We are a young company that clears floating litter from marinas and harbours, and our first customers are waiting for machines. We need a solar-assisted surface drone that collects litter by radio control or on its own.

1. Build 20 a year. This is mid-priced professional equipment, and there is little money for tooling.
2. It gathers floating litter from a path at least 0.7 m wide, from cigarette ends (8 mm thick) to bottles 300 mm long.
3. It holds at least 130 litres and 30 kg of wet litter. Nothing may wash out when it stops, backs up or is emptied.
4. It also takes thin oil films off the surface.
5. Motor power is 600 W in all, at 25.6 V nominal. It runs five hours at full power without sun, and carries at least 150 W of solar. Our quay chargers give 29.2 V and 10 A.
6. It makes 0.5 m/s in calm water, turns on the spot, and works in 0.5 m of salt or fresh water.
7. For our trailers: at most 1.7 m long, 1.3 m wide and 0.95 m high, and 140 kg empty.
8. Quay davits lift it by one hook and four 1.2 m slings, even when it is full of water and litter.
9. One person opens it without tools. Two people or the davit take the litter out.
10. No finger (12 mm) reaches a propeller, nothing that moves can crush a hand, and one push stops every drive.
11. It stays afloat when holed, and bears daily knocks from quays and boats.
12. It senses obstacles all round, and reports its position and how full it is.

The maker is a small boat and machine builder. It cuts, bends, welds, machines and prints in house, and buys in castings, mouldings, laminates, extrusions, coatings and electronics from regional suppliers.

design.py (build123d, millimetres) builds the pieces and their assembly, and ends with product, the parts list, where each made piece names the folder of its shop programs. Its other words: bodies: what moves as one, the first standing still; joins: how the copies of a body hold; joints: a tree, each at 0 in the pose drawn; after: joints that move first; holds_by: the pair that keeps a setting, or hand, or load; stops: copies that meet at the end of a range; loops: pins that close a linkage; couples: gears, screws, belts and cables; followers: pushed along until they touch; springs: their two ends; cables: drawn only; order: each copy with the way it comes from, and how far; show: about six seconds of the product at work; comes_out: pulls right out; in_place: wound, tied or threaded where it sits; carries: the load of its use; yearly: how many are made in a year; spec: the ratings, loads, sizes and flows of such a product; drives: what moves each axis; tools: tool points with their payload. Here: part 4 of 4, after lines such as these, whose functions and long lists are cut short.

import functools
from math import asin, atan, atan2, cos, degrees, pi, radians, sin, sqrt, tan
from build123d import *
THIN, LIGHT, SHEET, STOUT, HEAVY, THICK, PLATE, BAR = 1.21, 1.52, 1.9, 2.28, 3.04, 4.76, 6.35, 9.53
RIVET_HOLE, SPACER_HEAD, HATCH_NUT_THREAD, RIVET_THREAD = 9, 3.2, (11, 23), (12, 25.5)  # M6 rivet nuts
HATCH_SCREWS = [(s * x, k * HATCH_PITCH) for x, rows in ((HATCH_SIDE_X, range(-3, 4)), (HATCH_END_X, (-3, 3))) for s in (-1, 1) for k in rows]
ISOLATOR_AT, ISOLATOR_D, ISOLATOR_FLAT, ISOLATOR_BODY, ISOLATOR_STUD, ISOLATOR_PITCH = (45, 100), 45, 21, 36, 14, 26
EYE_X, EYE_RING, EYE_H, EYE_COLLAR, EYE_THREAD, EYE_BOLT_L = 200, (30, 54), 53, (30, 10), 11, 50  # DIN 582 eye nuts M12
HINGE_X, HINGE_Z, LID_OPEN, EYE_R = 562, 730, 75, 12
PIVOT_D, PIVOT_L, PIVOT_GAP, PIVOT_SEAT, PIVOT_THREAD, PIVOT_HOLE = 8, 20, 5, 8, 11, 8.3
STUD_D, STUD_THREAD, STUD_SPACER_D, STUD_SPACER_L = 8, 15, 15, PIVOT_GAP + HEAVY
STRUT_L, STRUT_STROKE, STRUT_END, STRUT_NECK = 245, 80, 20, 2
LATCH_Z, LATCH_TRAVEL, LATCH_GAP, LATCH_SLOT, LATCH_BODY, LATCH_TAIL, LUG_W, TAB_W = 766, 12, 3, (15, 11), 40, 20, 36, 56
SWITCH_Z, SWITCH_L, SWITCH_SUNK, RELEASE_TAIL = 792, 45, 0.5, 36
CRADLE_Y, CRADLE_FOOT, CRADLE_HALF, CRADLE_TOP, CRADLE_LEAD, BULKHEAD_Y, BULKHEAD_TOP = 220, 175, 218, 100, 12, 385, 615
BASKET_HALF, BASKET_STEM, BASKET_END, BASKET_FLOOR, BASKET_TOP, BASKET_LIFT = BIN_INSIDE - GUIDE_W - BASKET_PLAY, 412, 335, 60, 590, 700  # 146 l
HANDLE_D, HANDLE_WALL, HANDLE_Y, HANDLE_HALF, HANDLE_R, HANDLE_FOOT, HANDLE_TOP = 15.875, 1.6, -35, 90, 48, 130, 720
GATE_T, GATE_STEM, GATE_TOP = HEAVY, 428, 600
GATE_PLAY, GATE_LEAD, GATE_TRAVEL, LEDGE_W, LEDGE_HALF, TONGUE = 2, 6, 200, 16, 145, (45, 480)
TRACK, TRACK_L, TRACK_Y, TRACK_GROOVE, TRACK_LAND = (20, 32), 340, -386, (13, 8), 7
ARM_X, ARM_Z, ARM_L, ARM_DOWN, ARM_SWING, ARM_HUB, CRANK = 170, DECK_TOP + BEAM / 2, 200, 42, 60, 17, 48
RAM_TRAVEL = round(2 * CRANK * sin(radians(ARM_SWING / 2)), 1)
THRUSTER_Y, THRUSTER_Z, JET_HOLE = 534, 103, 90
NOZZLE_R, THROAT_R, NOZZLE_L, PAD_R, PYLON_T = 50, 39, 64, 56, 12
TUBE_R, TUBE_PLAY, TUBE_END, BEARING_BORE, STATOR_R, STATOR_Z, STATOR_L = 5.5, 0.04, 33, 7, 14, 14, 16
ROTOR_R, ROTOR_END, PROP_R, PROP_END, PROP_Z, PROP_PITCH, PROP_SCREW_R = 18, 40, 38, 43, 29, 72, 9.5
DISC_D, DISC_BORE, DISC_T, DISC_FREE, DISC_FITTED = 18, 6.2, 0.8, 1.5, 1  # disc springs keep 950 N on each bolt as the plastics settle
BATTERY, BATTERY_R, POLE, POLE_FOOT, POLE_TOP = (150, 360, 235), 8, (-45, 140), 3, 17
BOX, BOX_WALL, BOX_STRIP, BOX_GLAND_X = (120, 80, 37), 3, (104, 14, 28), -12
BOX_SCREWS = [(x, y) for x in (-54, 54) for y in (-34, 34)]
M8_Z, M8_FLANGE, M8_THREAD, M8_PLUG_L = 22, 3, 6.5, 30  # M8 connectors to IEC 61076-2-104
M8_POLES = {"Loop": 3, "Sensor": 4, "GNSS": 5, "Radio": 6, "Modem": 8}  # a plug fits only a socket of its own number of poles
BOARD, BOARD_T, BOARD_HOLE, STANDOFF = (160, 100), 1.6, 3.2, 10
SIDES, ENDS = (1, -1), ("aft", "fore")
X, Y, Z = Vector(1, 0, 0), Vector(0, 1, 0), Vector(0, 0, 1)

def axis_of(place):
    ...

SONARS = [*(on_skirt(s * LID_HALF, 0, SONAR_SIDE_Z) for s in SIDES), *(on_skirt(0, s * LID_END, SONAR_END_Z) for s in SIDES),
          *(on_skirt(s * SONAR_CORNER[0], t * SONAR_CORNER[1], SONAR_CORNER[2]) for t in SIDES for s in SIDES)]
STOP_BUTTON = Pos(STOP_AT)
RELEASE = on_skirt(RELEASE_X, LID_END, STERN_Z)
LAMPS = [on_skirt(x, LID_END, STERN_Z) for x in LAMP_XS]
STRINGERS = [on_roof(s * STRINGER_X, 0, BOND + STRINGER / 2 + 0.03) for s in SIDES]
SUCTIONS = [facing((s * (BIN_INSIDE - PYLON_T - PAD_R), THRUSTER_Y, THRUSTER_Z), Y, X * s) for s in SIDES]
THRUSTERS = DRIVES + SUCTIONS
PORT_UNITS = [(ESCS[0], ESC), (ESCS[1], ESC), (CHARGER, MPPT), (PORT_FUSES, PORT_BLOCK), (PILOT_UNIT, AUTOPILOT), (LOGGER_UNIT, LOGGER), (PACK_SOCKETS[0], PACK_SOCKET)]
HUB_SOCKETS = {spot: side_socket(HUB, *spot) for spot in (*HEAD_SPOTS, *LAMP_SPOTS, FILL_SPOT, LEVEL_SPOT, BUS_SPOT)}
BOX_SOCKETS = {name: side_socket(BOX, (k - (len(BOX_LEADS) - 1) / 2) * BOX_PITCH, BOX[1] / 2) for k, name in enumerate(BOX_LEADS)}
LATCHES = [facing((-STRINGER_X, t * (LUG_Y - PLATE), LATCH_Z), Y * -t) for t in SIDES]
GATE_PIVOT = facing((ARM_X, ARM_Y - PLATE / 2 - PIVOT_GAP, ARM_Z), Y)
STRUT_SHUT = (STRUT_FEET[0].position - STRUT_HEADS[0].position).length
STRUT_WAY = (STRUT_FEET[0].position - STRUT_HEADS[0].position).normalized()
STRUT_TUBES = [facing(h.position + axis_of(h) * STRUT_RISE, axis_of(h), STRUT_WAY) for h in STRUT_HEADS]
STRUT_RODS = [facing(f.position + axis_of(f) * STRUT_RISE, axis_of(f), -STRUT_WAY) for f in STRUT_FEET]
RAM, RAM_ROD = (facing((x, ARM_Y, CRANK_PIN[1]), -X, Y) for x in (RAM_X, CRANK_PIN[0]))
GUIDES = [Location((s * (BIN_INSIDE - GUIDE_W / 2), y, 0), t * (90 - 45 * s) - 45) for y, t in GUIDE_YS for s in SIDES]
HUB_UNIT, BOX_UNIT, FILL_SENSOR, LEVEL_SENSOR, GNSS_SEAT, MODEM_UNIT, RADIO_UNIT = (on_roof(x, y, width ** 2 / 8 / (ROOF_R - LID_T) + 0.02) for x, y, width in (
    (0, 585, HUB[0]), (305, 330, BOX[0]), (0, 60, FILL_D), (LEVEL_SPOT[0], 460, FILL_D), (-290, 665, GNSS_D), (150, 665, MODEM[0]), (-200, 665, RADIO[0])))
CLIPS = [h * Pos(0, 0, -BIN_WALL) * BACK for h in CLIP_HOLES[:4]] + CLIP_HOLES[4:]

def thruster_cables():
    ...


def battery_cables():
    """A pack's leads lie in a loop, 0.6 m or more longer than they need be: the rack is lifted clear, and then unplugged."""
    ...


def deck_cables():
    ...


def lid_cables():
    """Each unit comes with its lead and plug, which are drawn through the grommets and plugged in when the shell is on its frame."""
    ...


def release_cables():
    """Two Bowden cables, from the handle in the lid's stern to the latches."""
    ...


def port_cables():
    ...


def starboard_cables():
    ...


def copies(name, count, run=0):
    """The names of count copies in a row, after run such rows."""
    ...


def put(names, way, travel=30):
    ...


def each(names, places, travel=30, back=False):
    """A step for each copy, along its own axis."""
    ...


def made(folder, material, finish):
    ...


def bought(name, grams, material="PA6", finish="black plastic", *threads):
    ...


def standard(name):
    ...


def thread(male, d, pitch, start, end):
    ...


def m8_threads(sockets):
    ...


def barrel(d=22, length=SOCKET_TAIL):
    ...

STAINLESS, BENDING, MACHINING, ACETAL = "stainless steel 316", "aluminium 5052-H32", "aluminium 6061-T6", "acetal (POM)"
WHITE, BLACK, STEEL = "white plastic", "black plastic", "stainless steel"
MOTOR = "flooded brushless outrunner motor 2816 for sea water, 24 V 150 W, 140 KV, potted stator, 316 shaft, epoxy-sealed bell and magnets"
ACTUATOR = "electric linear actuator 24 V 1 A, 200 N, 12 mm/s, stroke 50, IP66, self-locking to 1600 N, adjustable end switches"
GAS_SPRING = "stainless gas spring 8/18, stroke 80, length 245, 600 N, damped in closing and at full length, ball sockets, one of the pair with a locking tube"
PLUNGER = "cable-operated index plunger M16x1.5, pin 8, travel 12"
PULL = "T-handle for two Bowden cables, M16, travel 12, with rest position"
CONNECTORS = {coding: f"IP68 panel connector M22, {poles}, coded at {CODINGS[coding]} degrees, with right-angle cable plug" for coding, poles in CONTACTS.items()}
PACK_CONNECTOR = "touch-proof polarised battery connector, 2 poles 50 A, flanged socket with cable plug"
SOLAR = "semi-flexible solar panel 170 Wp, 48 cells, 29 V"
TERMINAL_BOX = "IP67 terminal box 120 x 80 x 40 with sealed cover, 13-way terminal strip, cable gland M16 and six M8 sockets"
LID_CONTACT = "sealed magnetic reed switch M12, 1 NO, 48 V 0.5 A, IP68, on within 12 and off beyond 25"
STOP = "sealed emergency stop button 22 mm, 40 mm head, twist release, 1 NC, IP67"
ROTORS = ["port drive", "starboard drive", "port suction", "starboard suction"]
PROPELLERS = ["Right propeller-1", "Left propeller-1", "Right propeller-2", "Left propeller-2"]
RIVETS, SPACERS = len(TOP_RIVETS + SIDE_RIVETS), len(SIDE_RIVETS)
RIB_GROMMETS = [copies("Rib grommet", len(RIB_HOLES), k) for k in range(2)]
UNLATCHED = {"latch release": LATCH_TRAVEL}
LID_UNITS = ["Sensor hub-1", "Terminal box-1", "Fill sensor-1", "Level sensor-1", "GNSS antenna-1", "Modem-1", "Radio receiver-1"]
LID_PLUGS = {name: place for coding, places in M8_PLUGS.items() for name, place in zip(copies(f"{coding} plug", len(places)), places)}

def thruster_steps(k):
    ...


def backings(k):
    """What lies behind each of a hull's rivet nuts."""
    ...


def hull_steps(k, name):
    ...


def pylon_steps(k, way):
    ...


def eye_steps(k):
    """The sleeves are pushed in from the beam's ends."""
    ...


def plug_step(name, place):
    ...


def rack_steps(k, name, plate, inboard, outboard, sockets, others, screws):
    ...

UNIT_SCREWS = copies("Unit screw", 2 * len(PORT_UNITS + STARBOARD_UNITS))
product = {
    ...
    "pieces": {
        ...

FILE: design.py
        "Gate": made("gate", BENDING, "black paint"), "Gate ledge": made("gate_ledge", BENDING, "black paint"), "Gate lug": made("gate_lug", BENDING, "black paint"),
        "Gate arm": made("gate_arm", BENDING, "black paint"), "Gate finger": made("gate_finger", ACETAL, BLACK),
        "Pivot bush": made("pivot_bush", ACETAL, WHITE), "Stud spacer": made("stud_spacer", STAINLESS, STEEL), "Hinge boss": made("hinge_boss", STAINLESS, STEEL),
        "Basket floor": made("basket_floor", BENDING, "black paint"), "Basket side": made("basket_side", BENDING, "black paint"),
        "Basket handle": made("basket_handle", BENDING, "black paint"), "Basket bail": made("basket_bail", BENDING, "black paint"),
        "Basket bow": made("basket_bow", BENDING, "black paint"), "Sill": made("sill", BENDING, "black paint"),
        "Filter frame": made("filter_frame", BENDING, "aluminium"), "Filter grid": made("filter_grid", BENDING, "aluminium"),
        "Probe bracket": made("probe_bracket", STAINLESS, STEEL),
        "Aft hinge bracket": made("aft_hinge_bracket", STAINLESS, STEEL), "Fore hinge bracket": made("fore_hinge_bracket", STAINLESS, STEEL),
        "Lid rib": made("lid_rib", BENDING, "aluminium"), "Lid stringer": made("lid_stringer", MACHINING, "aluminium"), "Latch lug": made("latch_lug", BENDING, "aluminium"),
        "Nozzle": made("nozzle", "PA12", BLACK), "Stator base": made("stator_base", "PA12", BLACK), "Nose cone": made("nose_cone", "PA12", BLACK),
        "Right propeller": made("right_propeller", "PA12", "#2456a8 plastic"), "Left propeller": made("left_propeller", "PA12", "#2456a8 plastic"),
        "Pylon": made("pylon", "PA12", BLACK), "Thruster guard": made("thruster_guard", STAINLESS, STEEL), "Bearing tube": made("bearing_tube", STAINLESS, STEEL),
        "Pylon plate": made("pylon_plate", STAINLESS, STEEL), "Pylon boss": made("pylon_boss", STAINLESS, STEEL),

        "Solar laminate": bought(SOLAR, 2540, "PET", WHITE), "Solar cells": bought(SOLAR, 400, "silicon", "#1c1c20 plastic"),
        "Rub rail": bought("D fender profile 36 x 18, sold by the metre", 1100, "rubber EPDM", WHITE),
        "Bumper": bought("D fender profile 36 x 18, cut to 770", 400, "rubber EPDM", WHITE),
        **{name: bought("EPDM rubber sheet 3 mm, 70 Shore A, cut long and trimmed to the bin", grams, "rubber EPDM", "black") for name, grams in (("Sill strip", 39), ("Side strip", 20))},
        **{f"{hand} foam block": bought("two-part polyurethane buoyancy resin, expands to 35 kg/m3", 1110, "resin", "#e8d9a0 plastic") for hand in ("Right", "Left")},
        "Lid bond": bought("marine polyurethane adhesive, elastic", 200, "rubber", WHITE),
        "Cleat": bought("mooring cleat 124 mm, two bolts", 110, STAINLESS, "chrome"),
        # With the bin full of water and litter the craft weighs 286 kg: 163 kg a leg if only two of the 1.2 m slings bear.
        "Lifting eye": bought("lifting eye nut DIN582 M12, A4, 340 kg straight and 240 kg inclined", 150, STAINLESS, STEEL, thread(False, 12, 1.75, 0, EYE_THREAD)),
        "Eye bolt": bought("hex flange bolt M12 x 50, DIN 6921, A4, with locking patch", 64, STAINLESS, STEEL, thread(True, 12, 1.75, 30 - EYE_BOLT_L, -EYE_BOLT_L)),
        "Lid buffer": bought("rubber buffer 20 x 13 with M6 stud", 14, "rubber EPDM", "black", thread(True, 6, 1, 0, -25)),
        "Cable clip": bought("releasable push-mount cable tie for a 6.6 mm hole", 1), "Cable strap": bought("hook-and-loop cable strap 12 mm", 2, "fabric", "black fabric"),
        "Rib grommet": bought("push-in rubber grommet for a 22 mm hole", 2, "rubber EPDM", "black"),
        "Oil filter pad": bought("natural-fibre oil absorbent pad 370 x 150 x 24", 105, "felt", "#b89a68 felt"),
        "Stator": bought(MOTOR, 60, "copper and steel in epoxy", "copper"),
        "Rotor": bought(MOTOR, 85, "stainless steel 316, magnets and yoke in epoxy", "black paint", *[thread(False, 3, 0.5, (s * PROP_SCREW_R, 0, ROTOR_END), (s * PROP_SCREW_R, 0, TUBE_END + 1.2)) for s in SIDES]),
        "Thruster bearing": bought("flanged plain bush 5 x 7 x 5 for use under water, water uptake under 0.1 %", 0.2, "PPS with solid lubricant", "grey plastic"),
        "Shaft collar": bought("shaft collar DIN705 A5", 3, STAINLESS, STEEL, thread(False, 3, 0.5, (5, 0, 0), (2.5, 0, 0))),
        "Actuator": bought(ACTUATOR, 570, "aluminium", "aluminium"), "Actuator rod": bought(ACTUATOR, 130, STAINLESS, "chrome"),
        "Gas spring": bought(GAS_SPRING, 90, STAINLESS, STEEL), "Gas spring rod": bought(GAS_SPRING, 58, STAINLESS, "chrome"), "Locking tube": bought(GAS_SPRING, 45, STAINLESS, STEEL),
        "Ball stud": bought(GAS_SPRING, 15, STAINLESS, STEEL, thread(True, STUD_D, 1.25, 0, -STUD_THREAD)),
        "Latch body": bought(PLUNGER, 50, STAINLESS, STEEL, thread(True, 16, 1.5, 0, -PLATE)), "Latch plunger": bought(PLUNGER, 15, STAINLESS, STEEL),
        "Release body": bought(PULL, 35, STAINLESS, STEEL, barrel(16)), "Release handle": bought(PULL, 25, "PA6", BLACK),
        "Battery": bought("LiFePO4 battery 25.6 V 70 Ah 1.8 kWh with BMS protection and thermistor", 15500, "ABS", "#2b3f63 plastic",
                          *[thread(True, 8, 1.25, *[(POLE[0], s * POLE[1], BATTERY[2] + z) for z in (POLE_FOOT, POLE_TOP)]) for s in SIDES]),
        "Terminal fuse": bought("battery terminal fuse 30 A 58 V on its M8 bar, with a 3 A tap", 70, "copper", "red plastic"), "Cable lug": bought("right-angle cable lug M8", 15, "copper", "tin"),
        "Battery strap": bought("hook-and-loop webbing strap 25 mm", 25, "fabric", "black fabric"),
        "Bilge pump": bought("automatic bilge pump 24 V 1 A, 1400 l/h", 250, "ABS", "#c0281e plastic"),
        "Bilge outlet": bought("elbow skin fitting M22 with check valve, for 16 mm hose", 15, "acetal", WHITE, barrel(length=20)),
        "Speed controller": bought("sensorless brushless speed controller 24 V 30 A, reversible, potted", 90, "aluminium", "#2456a8 paint"),
        "Charge controller": bought("buck-boost MPPT solar charge controller 24 V 10 A, off without a battery", 600, "aluminium", "#2456a8 paint"),
        "Autopilot": bought("autopilot with inertial sensors, PWM, CAN and SBUS ports, 5 V 2 W", 75, "ABS", BLACK), "Logger": bought("logging computer 5 V 3 W", 130, "aluminium", "grey paint"),
        "Fuse block": bought("blade fuse block 32 V 100 A, 8 ways, two positive buses and a negative one, 2 x 30 A, 25 A, 15 A and 2 x 10 A fuses and two spares", 260, "PBT-GF30", BLACK),
        "Port fuse block": bought("blade fuse block 32 V 100 A, 6 ways, two positive buses and a negative one, 30 A, 15 A, 2 x 10 A and 2 x 5 A fuses", 170, "PBT-GF30", BLACK),
        "Contactor": bought("sealed DC contactor 50 A, coil 24 V 0.15 A", 190, "PBT-GF30", "grey plastic"),
        "Isolator": bought("battery isolator switch 48 V 100 A, IP67, M45 with a flat, two M8 studs", 170, "PA6", "red plastic", barrel(ISOLATOR_D, 20)),
        "Isolator nut": bought("ring nut M45 x 1.5", 6, "PA6", BLACK, thread(False, ISOLATOR_D, 1.5, 0, -5)),
        "Battery socket": bought(PACK_CONNECTOR, 35, "PC", "grey plastic"), "Battery plug": bought(PACK_CONNECTOR, 35, "PC", "grey plastic"),
        "Charge socket": bought("shore charging socket 29.2 V 10 A, IP68, with cap", 30, "PA6", BLACK, barrel()),
        "Breather vent": bought("membrane breather vent M22, IP68", 8, "PA6", "grey plastic", barrel(length=12)),
        **{f"{coding} socket": bought(name, 22, "PA6", BLACK, barrel()) for coding, name in CONNECTORS.items()},
        **{f"{coding} plug": bought(name, 30, "PA6", "#2456a8 plastic") for coding, name in CONNECTORS.items()},
        "Depth sounder": bought("depth transducer 200 kHz 12 V, RS-485, M22 stem", 90, "ABS", BLACK, barrel()),
        "Water probe": bought("water probe 12 V, RS-485: temperature, pH, conductivity, oxygen, redox", 220, "PVC", "grey plastic", barrel()),
        "Ultrasonic head": bought("sealed ultrasonic sensor 40 kHz, 22 mm", 18, "ABS", BLACK),
        "Warning lamp": bought("sealed LED indicator 16 mm, 12 V 20 mA", 10, "PC", "#f0a020 plastic", barrel(16)),
        "Stop button": bought(STOP, 40, "PA6", "yellow plastic", barrel(length=20)), "Stop button head": bought(STOP, 14, "PA6", "red plastic"),
        "Lid switch": bought(LID_CONTACT, 25, STAINLESS, STEEL, thread(True, 12, 1, -SWITCH_L / 2, SWITCH_L / 2)),
        "Switch magnet": bought("potted actuating magnet 10 x 5 for a reed switch, samarium cobalt", 3, "samarium cobalt in epoxy", BLACK),
        "Switch nut": bought("thin lock nut M12 x 1, A4", 4, STAINLESS, STEEL, thread(False, 12, 1, 0, 4)),
        "Sensor hub": bought("potted 8-channel ultrasonic controller and I/O hub 12 V 2 W, RS-485, 15 M8 sockets", 300, "ABS", "grey plastic", *m8_threads(HUB_SOCKETS)),
        "Terminal box": bought(TERMINAL_BOX, 170, "PC", "grey plastic", *m8_threads(BOX_SOCKETS), *[thread(False, 4, 0.7, (*at, BOX[2]), (*at, BOX[2] - 10)) for at in BOX_SCREWS]),
        "Box cover": bought(TERMINAL_BOX, 35, "PC", "grey plastic"),
        **{f"{coding} plug": bought(f"moulded cable plug M8, {poles} poles, keyed, 30 V 1.5 A, IP67", 5, "PA6", BLACK, thread(True, 8, 1, 0, -M8_THREAD)) for coding, poles in M8_POLES.items()},
        **{name: bought("sealed ultrasonic level sensor 12 V", 45, "ABS", BLACK) for name in ("Fill sensor", "Level sensor")},
        "GNSS antenna": bought("GNSS receiver with compass 5 V, CAN, IP67", 50, "ASA", BLACK),
        "Modem": bought("LTE modem with antenna 12 V, IP67", 70, "ASA", BLACK), "Radio receiver": bought("radio control receiver 2.4 GHz 5 V, SBUS, IP67", 15, "ABS", BLACK),
        **{name: bought("ring nut M22 x 1.5", 3, "PA6", BLACK, thread(False, 22, 1.5, 0, -5)) for name in ("Socket nut", "Probe nut", "Outlet nut", "Stop nut")},
        **{name: bought("ring nut M16 x 1", 2, "PA6", BLACK, thread(False, 16, 1, 0, -5)) for name in ("Lamp nut", "Release nut")},

        # Machine screws without a lock nut have a nylon locking patch; stainless steel is bedded on aluminium in jointing paste.
        **{name: bought(f"closed-end blind rivet nut M6 A4, {body}, spacer head with seal, sheet {grip}", 9, STAINLESS, STEEL, thread(False, 6, 1, -start, -end))
           for name, body, grip, (start, end) in (("Rivet nut", "knurled", "8-10.5", RIVET_THREAD), ("Hatch nut", "hexagonal body", "6-8.5", HATCH_NUT_THREAD))},
        "Pivot screw": bought("shoulder screw 8 x 20, M6, ISO 7379, A4, with locking patch", 14, STAINLESS, STEEL, thread(True, 6, 1, 0, -PIVOT_THREAD)),
        "Hinge pin": bought("grooved clevis pin 8 x 26, A4", 12, STAINLESS, STEEL), "Hinge clip": standard("DIN6799 6"),
        "Clevis pin": bought("grooved clevis pin 6 x 24, A4", 6.5, STAINLESS, STEEL), "Pin clip": standard("DIN6799 5"),
        "Beam washer": bought("large washer DIN9021 M6, A4", 2.8, STAINLESS, STEEL),
        **{name: bought("wide washer DIN440 M6, A4", 5.5, STAINLESS, STEEL) for name in ("Bin washer", "Deck washer", "Pylon washer")},
        "Pylon disc spring": bought(f"disc spring {DISC_D} x {DISC_BORE} x {DISC_T}, free height {DISC_FREE}, 950 N at {DISC_FITTED}, A4", 1.4, STAINLESS, STEEL),
        "Gate stop": bought("round spacer M6 x 10, bore 6.4, outside 12, nylon", 1, "PA6", BLACK),
        "Standoff": bought("hexagon standoff M3 x 10, male and female", 2, "brass", "nickel", thread(True, 3, 0.5, 0, -6), thread(False, 3, 0.5, STANDOFF, STANDOFF - 7)),
        "Insert": {"bought": "INSERT M3x5"}, "Terminal nut": standard("ISO7040 M8"),
        "Filter stud": bought("self-clinching flush-head stud M4 x 35, aluminium", 1.2, "aluminium", "aluminium", thread(True, 4, 0.7, 4, 35)),
        "Wing nut": bought("nylon wing nut M4", 0.4, "PA6", WHITE, thread(False, 4, 0.7, 0, 4.5)),
        "Bracket nut": standard("ISO7040 M6"), "Gate stop nut": standard("ISO7040 M6"), "Finger nut": {**standard("ISO7040 M6"), "finish": "blackened steel"},
        "Probe washer": standard("ISO7089 M6"),
        "Hatch screw": standard("ISO7380 M6x25"), "Probe screw": standard("ISO7380 M6x20"), "Gate stop screw": standard("ISO7380 M6x40"),
        "Hinge screw": standard("ISO7380 M6x30"), "Deck screw": standard("ISO7380 M6x25"), "Bin screw": standard("ISO7380 M6x40"), "Beam bolt": standard("ISO4762 M6x30"),
        "Pylon bolt": standard("ISO7380 M6x12"), "Cleat screw": standard("ISO4762 M6x50"), "Finger screw": standard("ISO4762 M6x45"), "Propeller screw": standard("ISO4762 M3x8"),
        "Arm screw": standard("TAPPING 2.9x9.5"), "Guard screw": standard("TAPPING 2.9x9.5"), "Nose screw": standard("TAPPING 2.9x16"),
        "Pump screw": standard("TAPPING 4.2x16"), "Runner screw": standard("TAPPING 4.2x16"), "Pad screw": standard("ISO10642 M3x16"), "Set screw": standard("ISO4026 M3x4"),
        "Unit screw": standard("ISO7045 M4x8"), "Cover screw": standard("ISO7045 M4x10"), "Board screw": standard("ISO7045 M3x6"),
    },
    "bodies": {
        "craft": ["Bin-1"],
        **{name: [f"Rotor-{k + 1}", PROPELLERS[k], f"Shaft collar-{k + 1}", f"Set screw-{k + 1}", *copies("Propeller screw", 2, k)] for k, name in enumerate(ROTORS)},
        "gate arm": ["Gate arm-1", "Pivot bush-3", "Gate finger-1", "Finger screw-1", "Finger nut-1"], "gate": ["Gate-1", "Gate ledge-1", *copies("Gate lug", 2)],
        "actuator": ["Actuator-1", "Clevis pin-1", "Pin clip-1"], "actuator rod": ["Actuator rod-1", "Clevis pin-2", "Pin clip-2"],
        "basket": ["Basket floor-1", "Basket bow-1", "Sill-1", "Sill strip-1", *copies("Side strip", 2), "Basket bail-1", *copies("Basket side", 2), *copies("Basket handle", 2), *copies("Gate runner", 2), *copies("Runner screw", 6),
                   *copies("Gate stop", 2), *copies("Gate stop screw", 2), *copies("Gate stop nut", 2)],
        "filter": ["Filter frame-1", "Oil filter pad-1", "Filter grid-1", *copies("Filter stud", 4), *copies("Wing nut", 4)],
        "lid": ["Lid-1", "Lid bond-1", "Solar laminate-1", "Solar cells-1", *copies("Bumper", 2), *copies("Lid rib", 2), *copies("Lid stringer", 2), *copies("Latch lug", 2),
                *RIB_GROMMETS[0], *RIB_GROMMETS[1], *copies("Pivot bush", 2), *copies("Ball stud", 2), *copies("Stud spacer", 2), *copies("Ultrasonic head", 8), *copies("Warning lamp", 4),
                *copies("Lamp nut", 4), "Stop button-1", "Stop nut-1", "Lid switch-1", "Switch nut-1", *copies("Latch body", 2), "Release body-1", "Release nut-1",
                "Stop well-1", *LID_UNITS, "Box cover-1", *copies("Cover screw", len(BOX_SCREWS)), *LID_PLUGS],
        "stop button": ["Stop button head-1"], "latch release": ["Release handle-1"],
        **{f"{end} {part}": [f"{piece}-{k + 1}"] for k, end in enumerate(ENDS) for part, piece in (("gas spring", "Gas spring"), ("latch", "Latch plunger"))},
        "aft spring rod": ["Gas spring rod-1", "Locking tube-1"], "fore spring rod": ["Gas spring rod-2"],
    },
    "joins": [
        # Polyethylene is hot-gas welded, metal TIG welded; glue is marine polyurethane on a primer, or epoxy in the thrusters.
        *[[name, "Bin-1", "weld"] for name in (*copies("Cradle", 2), "Bulkhead-1", *copies("Basket guide", len(GUIDES)))],
        *[[name, "Bulkhead-1", "weld"] for name in copies("Filter runner", 2)],
        *[[name, "Bin-1", "snap"] for name in copies("Cable clip", len(CLIPS))],
        *[join for n in (1, 2) for join in (
            [f"Battery tray-{n}", f"Hull-{n}", "weld"], [f"Rub rail-{n}", f"Deck-{n}", "glue"], [f"Bumper-{n}", "Lid-1", "glue"],
            *[[rivet, f"Hull-{n}", "crimp"] for rivet in copies("Rivet nut", RIVETS, n - 1) + copies("Hatch nut", len(HATCH_SCREWS), n - 1)],
            *[[rivet, backing, "crimp"] for rivet, backing in zip(copies("Rivet nut", RIVETS, n - 1), backings(n - 1))],
            *[[rivet, f"Nut ring-{2 * n - (x > 0)}", "crimp"] for rivet, (x, y) in zip(copies("Hatch nut", len(HATCH_SCREWS), n - 1), HATCH_SCREWS)],
            *[[strap, f"{held}-{n}", "tie"] for strap in copies("Battery strap", 2, n - 1) for held in ("Battery", "Battery tray")],
            *[[boss, f"Pylon plate-{n}", "weld"] for boss in copies("Pylon boss", 3, n - 1)], [f"Latch tab-{n}", f"Cross beam-{n}", "weld"],
            *[[f"Basket side-{n}", name, "weld"] for name in ("Basket floor-1", "Basket bow-1", "Sill-1", f"Basket handle-{n}")], ["Basket bail-1", f"Basket handle-{n}", "weld"], [f"Side strip-{n}", f"Basket side-{n}", "glue"],
            [f"Lid stringer-{n}", "Lid rib-1", "weld"], [f"Lid stringer-{n}", "Lid rib-2", "weld"], [f"Latch lug-{n}", "Lid stringer-2", "weld"],
            [f"Lid rib-{n}", "Lid bond-1", "glue"], [f"Lid stringer-{n}", "Lid bond-1", "glue"], *[[grommet, f"Lid rib-{n}", "snap"] for grommet in RIB_GROMMETS[n - 1]],
            [f"Pivot bush-{n}", f"Lid rib-{n}", "press"], [f"Pin clip-{n}", f"Clevis pin-{n}", "snap"],
            *[[f"Hinge boss-{n}", f"{end} hinge bracket-{n}", "weld"] for end in ("Aft", "Fore")], [f"Hinge clip-{n}", f"Hinge pin-{n}", "snap"],
            [f"Hinge knee-{n}", f"Backing strip-{n}", "weld"], [f"Cable strap-{n}", "Cross beam-1", "tie"])],
        ["Gate boss-1", "Cross beam-2", "weld"], ["Arm gusset-1", "Cross beam-2", "weld"], ["Arm gusset-1", "Actuator arm-1", "weld"], ["Pivot bush-3", "Gate arm-1", "press"],
        ["Basket bow-1", "Basket floor-1", "weld"], ["Sill-1", "Basket bow-1", "weld"], ["Sill strip-1", "Sill-1", "glue"], *[[name, "Gate-1", "weld"] for name in ("Gate ledge-1", *copies("Gate lug", 2))],
        ["Control plate-1", "Hatch-1", "weld"], ["Power plate-1", "Hatch-2", "weld"], ["Switch magnet-1", "Latch tab-2", "glue"],
        *[[name, "Lid-1", "glue"] for name in ("Lid bond-1", "Solar laminate-1", "Stop well-1", *LID_UNITS, *copies("Ultrasonic head", 8))],
        *[[stud, "Filter frame-1", "crimp"] for stud in copies("Filter stud", 4)],
        ["Solar cells-1", "Solar laminate-1", "glue"],  # laminated by the panel's maker
        *[join for k in range(4) for join in (
            [f"Bearing tube-{k + 1}", f"Stator base-{k + 1}", "glue"], [f"Stator-{k + 1}", f"Bearing tube-{k + 1}", "glue"],
            *[[bush, f"Bearing tube-{k + 1}", "press"] for bush in copies("Thruster bearing", 2, k)],
            *[[insert, f"Nozzle-{k + 1}", "press"] for insert in copies("Insert", 4, k)])],  # knurled, and melted in
    ],

    "joints": [
        *[{"name": name, "type": "hinge", "on": "craft", "moves": name, "at": list(t.position), "axis": [0, 1, 0]} for name, t in zip(ROTORS, THRUSTERS)],
        {"name": "gate arm", "type": "hinge", "on": "craft", "moves": "gate arm", "at": list(GATE_PIVOT.position), "axis": [0, 1, 0], "range": [0, ARM_SWING]},
        {"name": "actuator swing", "type": "hinge", "on": "craft", "moves": "actuator", "at": list(RAM.position), "axis": [0, 1, 0]},
        {"name": "actuator", "type": "slide", "on": "actuator", "moves": "actuator rod", "at": list(RAM_ROD.position), "axis": [1, 0, 0], "range": [0, RAM_TRAVEL]},
        {"name": "lid", "type": "hinge", "on": "craft", "moves": "lid", "at": [HINGE_X, 0, HINGE_Z], "axis": [0, 1, 0], "range": [0, LID_OPEN], "after": UNLATCHED},
        *[joint for k, end in enumerate(ENDS) for joint in (
            {"name": f"{end} gas spring", "type": "hinge", "on": "lid", "moves": f"{end} gas spring", "at": list(STRUT_TUBES[k].position), "axis": [0, 1, 0]},
            {"name": f"{end} spring rod", "type": "slide", "on": f"{end} gas spring", "moves": f"{end} spring rod", "at": list(STRUT_RODS[k].position), "axis": list(STRUT_WAY),
             "range": [STRUT_L - STRUT_STROKE - STRUT_SHUT, STRUT_L - STRUT_SHUT]},
            {"name": f"{end} latch", "type": "slide", "on": "lid", "moves": f"{end} latch", "at": list(LATCHES[k].position), "axis": [0, -SIDES[k], 0], "range": [0, LATCH_TRAVEL]})],
        {"name": "latch release", "type": "slide", "on": "lid", "moves": "latch release", "at": list(RELEASE.position), "axis": list(axis_of(RELEASE)), "range": [0, LATCH_TRAVEL]},
        {"name": "stop button", "type": "slide", "on": "lid", "moves": "stop button", "at": list(STOP_BUTTON.position), "axis": list(-axis_of(STOP_BUTTON)), "range": [0, 5]},
        *[{"name": name, "type": "slide", "on": "craft", "moves": name, "at": [0, y, BASKET_TOP], "axis": [0, 0, 1], "range": [0, BASKET_LIFT], "comes_out": True, "holds_by": "hand",
           "after": {**UNLATCHED, "lid": LID_OPEN}} for name, y in (("basket", HANDLE_Y), ("filter", BULKHEAD_Y))],
        {"name": "gate", "type": "slide", "on": "basket", "moves": "gate", "at": [0, TRACK_Y + TRACK_LAND, GATE_TOP], "axis": [0, 0, 1], "range": [0, GATE_TRAVEL]},
    ],
    "followers": [{"joint": "gate", "between": ["Gate ledge-1", "Gate finger-1"], "toward": -1}],
    "couples": [{"follows": f"{end} latch", "drive": "latch release", "ratio": 1, "cable": True} for end in ENDS],
    "loops": [{"between": ["actuator rod", "gate arm"], "at": list(RAM_ROD.position), "axis": [0, 1, 0]},
              *[{"between": [f"{end} spring rod", "craft"], "at": list(rod.position), "axis": [0, 1, 0]} for end, rod in zip(ENDS, STRUT_RODS)]],
    "springs": [{"copy": f"Gas spring rod-{k + 1}", "from": ["craft", list(STRUT_RODS[k].position)], "to": ["lid", list(STRUT_TUBES[k].position)]} for k in range(2)],
    "stops": [{"joint": "lid", "at": 0, "between": ["Lid-1", "Lid buffer-1"]}, {"joint": "lid", "at": LID_OPEN, "between": ["Gas spring-1", "Gas spring rod-1"]},
              {"joint": "basket", "at": 0, "between": ["Basket floor-1", "Cradle-1"]}, {"joint": "filter", "at": 0, "between": ["Filter frame-1", "Bin-1"]},
              {"joint": "gate", "at": 0, "between": ["Gate-1", "Sill-1"]}, {"joint": "gate", "at": GATE_TRAVEL, "between": ["Gate lug-1", "Gate stop-1"]}],
    "drives": [*[{"joint": name, "by": [f"Stator-{k + 1}", f"Rotor-{k + 1}"], "rated": 0.4, "peak": 0.55, "speed": 18000} for k, name in enumerate(ROTORS)],
               {"joint": "actuator", "by": ["Actuator-1", "Actuator rod-1"], "rated": 200, "peak": 300, "speed": 12, "brake": True}],
    "tools": [{"on": "Basket floor-1", "at": [0, HANDLE_Y, BASKET_FLOOR + LIGHT], "payload_kg": 30}],  # a basket of wet litter, as it is lifted out
    "carries": [{"on": ["Basket floor-1"], "newtons": 300}],
    # Supply: two 25.6 V 70 Ah packs. Each runs through its 30 A terminal fuse, a touch-proof plug and the isolator in its own hatch to the bus of its hull's fuse block.
    #   The power link, 3 x 4 mm2, joins the two buses, with 30 A at each end; with both isolators off, no deck cable is live. Every branch leaves a block by a fuse,
    #   and returns to that block's negative bus. The 170 Wp panel's MPPT (10 A, fused 15 A to port) and the shore socket (10 A, fused 15 A to starboard) charge both packs.
    # Bilge pumps, 1 A each: straight from their own pack, through the terminal fuse's 3 A tap, so that they work with everything else off.
    # Drive rail, 25.6 V 24 A: starboard bus, 30 A, contactor, that block's second bus; from there 25 A over the link's third core to the port block's second bus.
    #   Each block gives 10 A to each of its two speed controllers, with 3 x 1.5 mm2 to each stator; the port one 5 A to the board's H-bridge, for the gate's actuator, 1 A.
    # Logic rail, 25.6 V 1.2 A: port bus, 5 A in its block, the board's 3 A fuse. The board makes 12 V 1 A (hub, modem, probes) and 5 V 2 A (autopilot, logger, GNSS, radio).
    # Lid lead, 12 cores, on the terminal box's strip: LOOP to the stop button, a link terminal from there to the lid switch, and SAFE back; GND to every unit;
    #   12 V with BUS_A and BUS_B to the hub, and with MODEM_TX and MODEM_RX to the modem; 5 V with CAN_H and CAN_L to the GNSS, and with SBUS to the radio.
    # Autopilot: four PWM throttles (the starboard pair over the signal link), the H-bridge's two inputs and the contactor's MOSFET; GNSS by CAN, radio by SBUS, USB to the logger.
    # Logger: the modem by UART; RS-485 to the hub (eight ultrasonic heads, fill and level sensors, four lamps), and to sounder and probe over the signal link.
    # Suction: the autopilot throttles it so that the level sensor reads 25 under the level at rest, whatever the load; the bin's water then stands 12 under the water outside.
    #   In the sea, at the 120 kg drawn, 3.6 l/s come over the lip, 38 under water, and 1.7 l/s through the floor's holes, and the craft trims by half a degree.
    # Stop circuit: 25.6 V runs from a 0.5 A fuse through stop button and lid switch in series to the contactor's coil, 0.15 A, so either one cuts the drive rail.
    "cables": [*thruster_cables(), *deck_cables(), *lid_cables(), *release_cables(), *battery_cables(), *port_cables(), *starboard_cables()],
    "order": [
        {"put": ["Bin-1"]}, put([*copies("Cradle", 2), "Bulkhead-1"], Z, 640), put([*copies("Filter runner", 2), *copies("Basket guide", len(GUIDES))], Z, 560),
        *each(copies("Cable clip", len(CLIPS)), CLIPS, 15),
        *[thruster_steps(k) for k in range(4)],
        *[step for k, s in enumerate(SIDES) for step in (
            {"group": f"{ROTORS[k]} mount", "steps": [{"put": [f"Pylon plate-{k + 1}"]}, put(copies("Pylon boss", 3, k), X * s)]},
            {"put": [f"@{ROTORS[k + 2]} thruster"], "path": [[0, -30, 0], [-s * 20, 0, 0], [0, 0, 600]]}, put(f"@{ROTORS[k]} mount", X * s),
            *pylon_steps(k + 2, X * -s), put(f"@{ROTORS[k]} thruster", X * s), *pylon_steps(k, X * s))],
        put("Probe bracket-1", Y), put(copies("Probe screw", 2), Y), put(copies("Probe washer", 2), -Y, 15), put(copies("Bracket nut", 2), -Y, 15),
        put(["Depth sounder-1", "Water probe-1"], -Z, 25), put(copies("Probe nut", 2), Z),
        *[{"group": f"{end} knee", "steps": [{"put": [f"Backing strip-{n}"]}, put(f"Hinge knee-{n}", -Z)]} for n, end in enumerate(ENDS, 1)],
        hull_steps(0, "port hull"), hull_steps(1, "starboard hull"),
        *[step for k, (s, name) in enumerate(zip(SIDES, ("port", "starboard"))) for step in (
            put(copies("Bin spacer", SPACERS, k), X * s), put(f"@{name} hull", X * s, 150), put(copies("Bin washer", SPACERS, k), X * -s),
            put(copies("Bin screw", SPACERS, k), X * -s, 60))],
        rack_steps(0, "control rack", "Control plate-1", [*copies("Speed controller", 2), "Charge controller-1", "Port fuse block-1"],
                   [put(["Autopilot-1", "Logger-1", *copies("Standoff", 6)], X), put(UNIT_SCREWS[8:12], X), put("Interface board-1", X), put(copies("Board screw", 6), X)],
                   [(coding, 1) for coding in ("Actuator", "Lid", "Solar")], [], UNIT_SCREWS[:2 * len(PORT_UNITS)]),
        rack_steps(1, "power rack", "Power plate-1", [*copies("Speed controller", 2, 1), "Fuse block-1", "Contactor-1"], [], [("Probe", 1), ("Probe", 2)], ["Charge socket-1"], UNIT_SCREWS[2 * len(PORT_UNITS):]),
        put(copies("Hatch gasket", 2), Z), put("@control rack", Z, 240), put("@power rack", Z, 240), put(copies("Hatch screw", 2 * len(HATCH_SCREWS)), Z, 50),
        {"group": "gate arm", "steps": [{"put": ["Gate arm-1"]}, put("Pivot bush-3", -Y), put("Gate finger-1", Y), put("Finger screw-1", Y, 50), put("Finger nut-1", -Y)]},
        {"group": "stern beam", "steps": [{"put": ["Cross beam-1"]}, put("Latch tab-1", Z), *eye_steps(0)]},
        {"group": "bow beam", "steps": [{"put": ["Cross beam-2"]}, put("Latch tab-2", Z), put(["Gate boss-1", "Arm gusset-1"], Y), put("Actuator arm-1", Y),
                                        put("Switch magnet-1", Y, 15), *eye_steps(1)]},
        put("@stern beam", Z), put("@bow beam", Z), put(copies("Beam washer", 8), Z, 45), put(copies("Beam bolt", 8), Z, 70),
        {"put": copies("Cable strap", 2), "in_place": "tied"},
        put("@gate arm", Y, 15), put("Pivot screw-1", Y, 35),
        put(["Actuator-1", "Actuator rod-1"], Z, 50), put(copies("Clevis pin", 2), Y), put(copies("Pin clip", 2), Z),
        {"group": "filter", "steps": [{"put": ["Filter frame-1"]}, put(copies("Filter stud", 4), Y, 40), put("Oil filter pad-1", -Y, 40), put("Filter grid-1", -Y), put(copies("Wing nut", 4), -Y)]},
        {"group": "gate", "steps": [{"put": ["Gate-1"]}, put("Gate ledge-1", Z), put(copies("Gate lug", 2), Y)]},
        {"group": "basket", "steps": [{"put": ["Basket floor-1"]}, put("Basket bow-1", Z), put("Sill-1", Z),
                                      *[put(f"{name}-{k + 1}", X * s) for name in ("Basket side", "Basket handle") for k, s in enumerate(SIDES)], put("Basket bail-1", Z),
                                      put("Sill strip-1", -Z), *[put(f"Side strip-{k + 1}", X * s) for k, s in enumerate(SIDES)],
                                      put(copies("Gate runner", 2), Z, 300), *[put(copies("Runner screw", 3, k), X * s) for k, s in enumerate(SIDES)], put("@gate", Z, 350),
                                      *[put(f"Gate {name}-{k + 1}", X * s * way, 45) for name, way in (("stop screw", 1), ("stop", -1), ("stop nut", -1)) for k, s in enumerate(SIDES)]]},
        put("@filter", Z, BASKET_LIFT), put("@basket", Z, BASKET_LIFT),
        *[{"group": f"{end} hinge", "steps": [{"put": [f"Hinge boss-{n}"]}, put(f"Aft hinge bracket-{n}", Y), put(f"Fore hinge bracket-{n}", -Y)]} for n, end in ((1, "aft"), (2, "fore"))],
        put("@aft hinge", Z), put("@fore hinge", Z), put(copies("Deck washer", 6), Z), put([*copies("Hinge screw", 8), *copies("Deck screw", 6), *copies("Lid buffer", 2)], Z),
        {"group": "lid frame", "steps": [{"put": copies("Lid rib", 2)}, *each(copies("Lid stringer", 2), STRINGERS, 40, back=True), put(copies("Latch lug", 2), -Z),
                                         put("Pivot bush-1", -Y), put("Pivot bush-2", Y), put("Lid switch-1", Y, 50), put("Switch nut-1", Y, 45),
                                         put(RIB_GROMMETS[0], Y), put(RIB_GROMMETS[1], -Y)]},
        put("@lid frame", Z, 100),
        *[step for k, s in enumerate(SIDES) for step in (
            put(f"Hinge pin-{k + 1}", Y * -s), put(f"Hinge clip-{k + 1}", Z), put(f"Stud spacer-{k + 1}", Y * -s),
            # The studs are screwed in first, and the spring is clipped onto them at full length with the frame raised
            put([f"Ball stud-{k + 1}", f"Ball stud-{k + 3}", f"Gas spring-{k + 1}", f"Gas spring rod-{k + 1}", *copies("Locking tube", 1 - k)], Y * -s),
            put([f"Latch body-{k + 1}", f"Latch plunger-{k + 1}"], Y * -s, 50))],
        {"group": "lid", "steps": [
            {"put": ["Lid-1"]}, put(["Solar laminate-1", "Solar cells-1"], Z), put("Bumper-1", Y), put("Bumper-2", -Y), put("Stop well-1", Z, 50), put(LID_UNITS, -Z, 140),
            put("Box cover-1", axis_of(BOX_UNIT)), put(copies("Cover screw", len(BOX_SCREWS)), axis_of(BOX_UNIT)),
            *each(copies("Ultrasonic head", 8), SONARS), *each(copies("Warning lamp", 4), LAMPS), *each(copies("Lamp nut", 4), LAMPS, 25, back=True),
            put(["Stop button-1", "Stop button head-1"], axis_of(STOP_BUTTON), 50), put("Stop nut-1", -axis_of(STOP_BUTTON), 45),
            put(["Release body-1", "Release handle-1"], axis_of(RELEASE), 50), put("Release nut-1", -axis_of(RELEASE), 40)]},
        put("Lid bond-1", Z), put("@lid", Z, 140), *[plug_step(name, place) for name, place in LID_PLUGS.items()],
    ],
    "show": [
        {"move": {"port drive": -720, "starboard drive": 720}, "seconds": 1, "steady": True},
        {"move": {"actuator": RAM_TRAVEL, "port drive": -1800, "starboard drive": 1800, "port suction": -1080, "starboard suction": 1080}, "seconds": 1.5, "steady": True},
        {"move": {"actuator": 0, "port suction": -1800, "starboard suction": 1800}, "seconds": 1, "steady": True},
        {"move": UNLATCHED, "seconds": 0.3}, {"move": {"lid": LID_OPEN}, "seconds": 1.2}, {"move": {"basket": 450}, "seconds": 1.2},
    ],
    "spec": {
        "size": [1540, 1180, 850],
        "grams": 105000,
        "volts": 25.6, "watts": 600,
        # 0.05 bar is what the suction turbines can raise; only the few millimetres of head at the filter's open panes stand across the pad.
        "flows": [{"of": "water", "bar": 0.05, "in": [0, -440, 330], "out": [SUCTIONS[0].position.X + 21, THRUSTER_Y + NOZZLE_L - 2, THRUSTER_Z + 21], "open": {"actuator": RAM_TRAVEL}, "bore": 4}],
    },
}
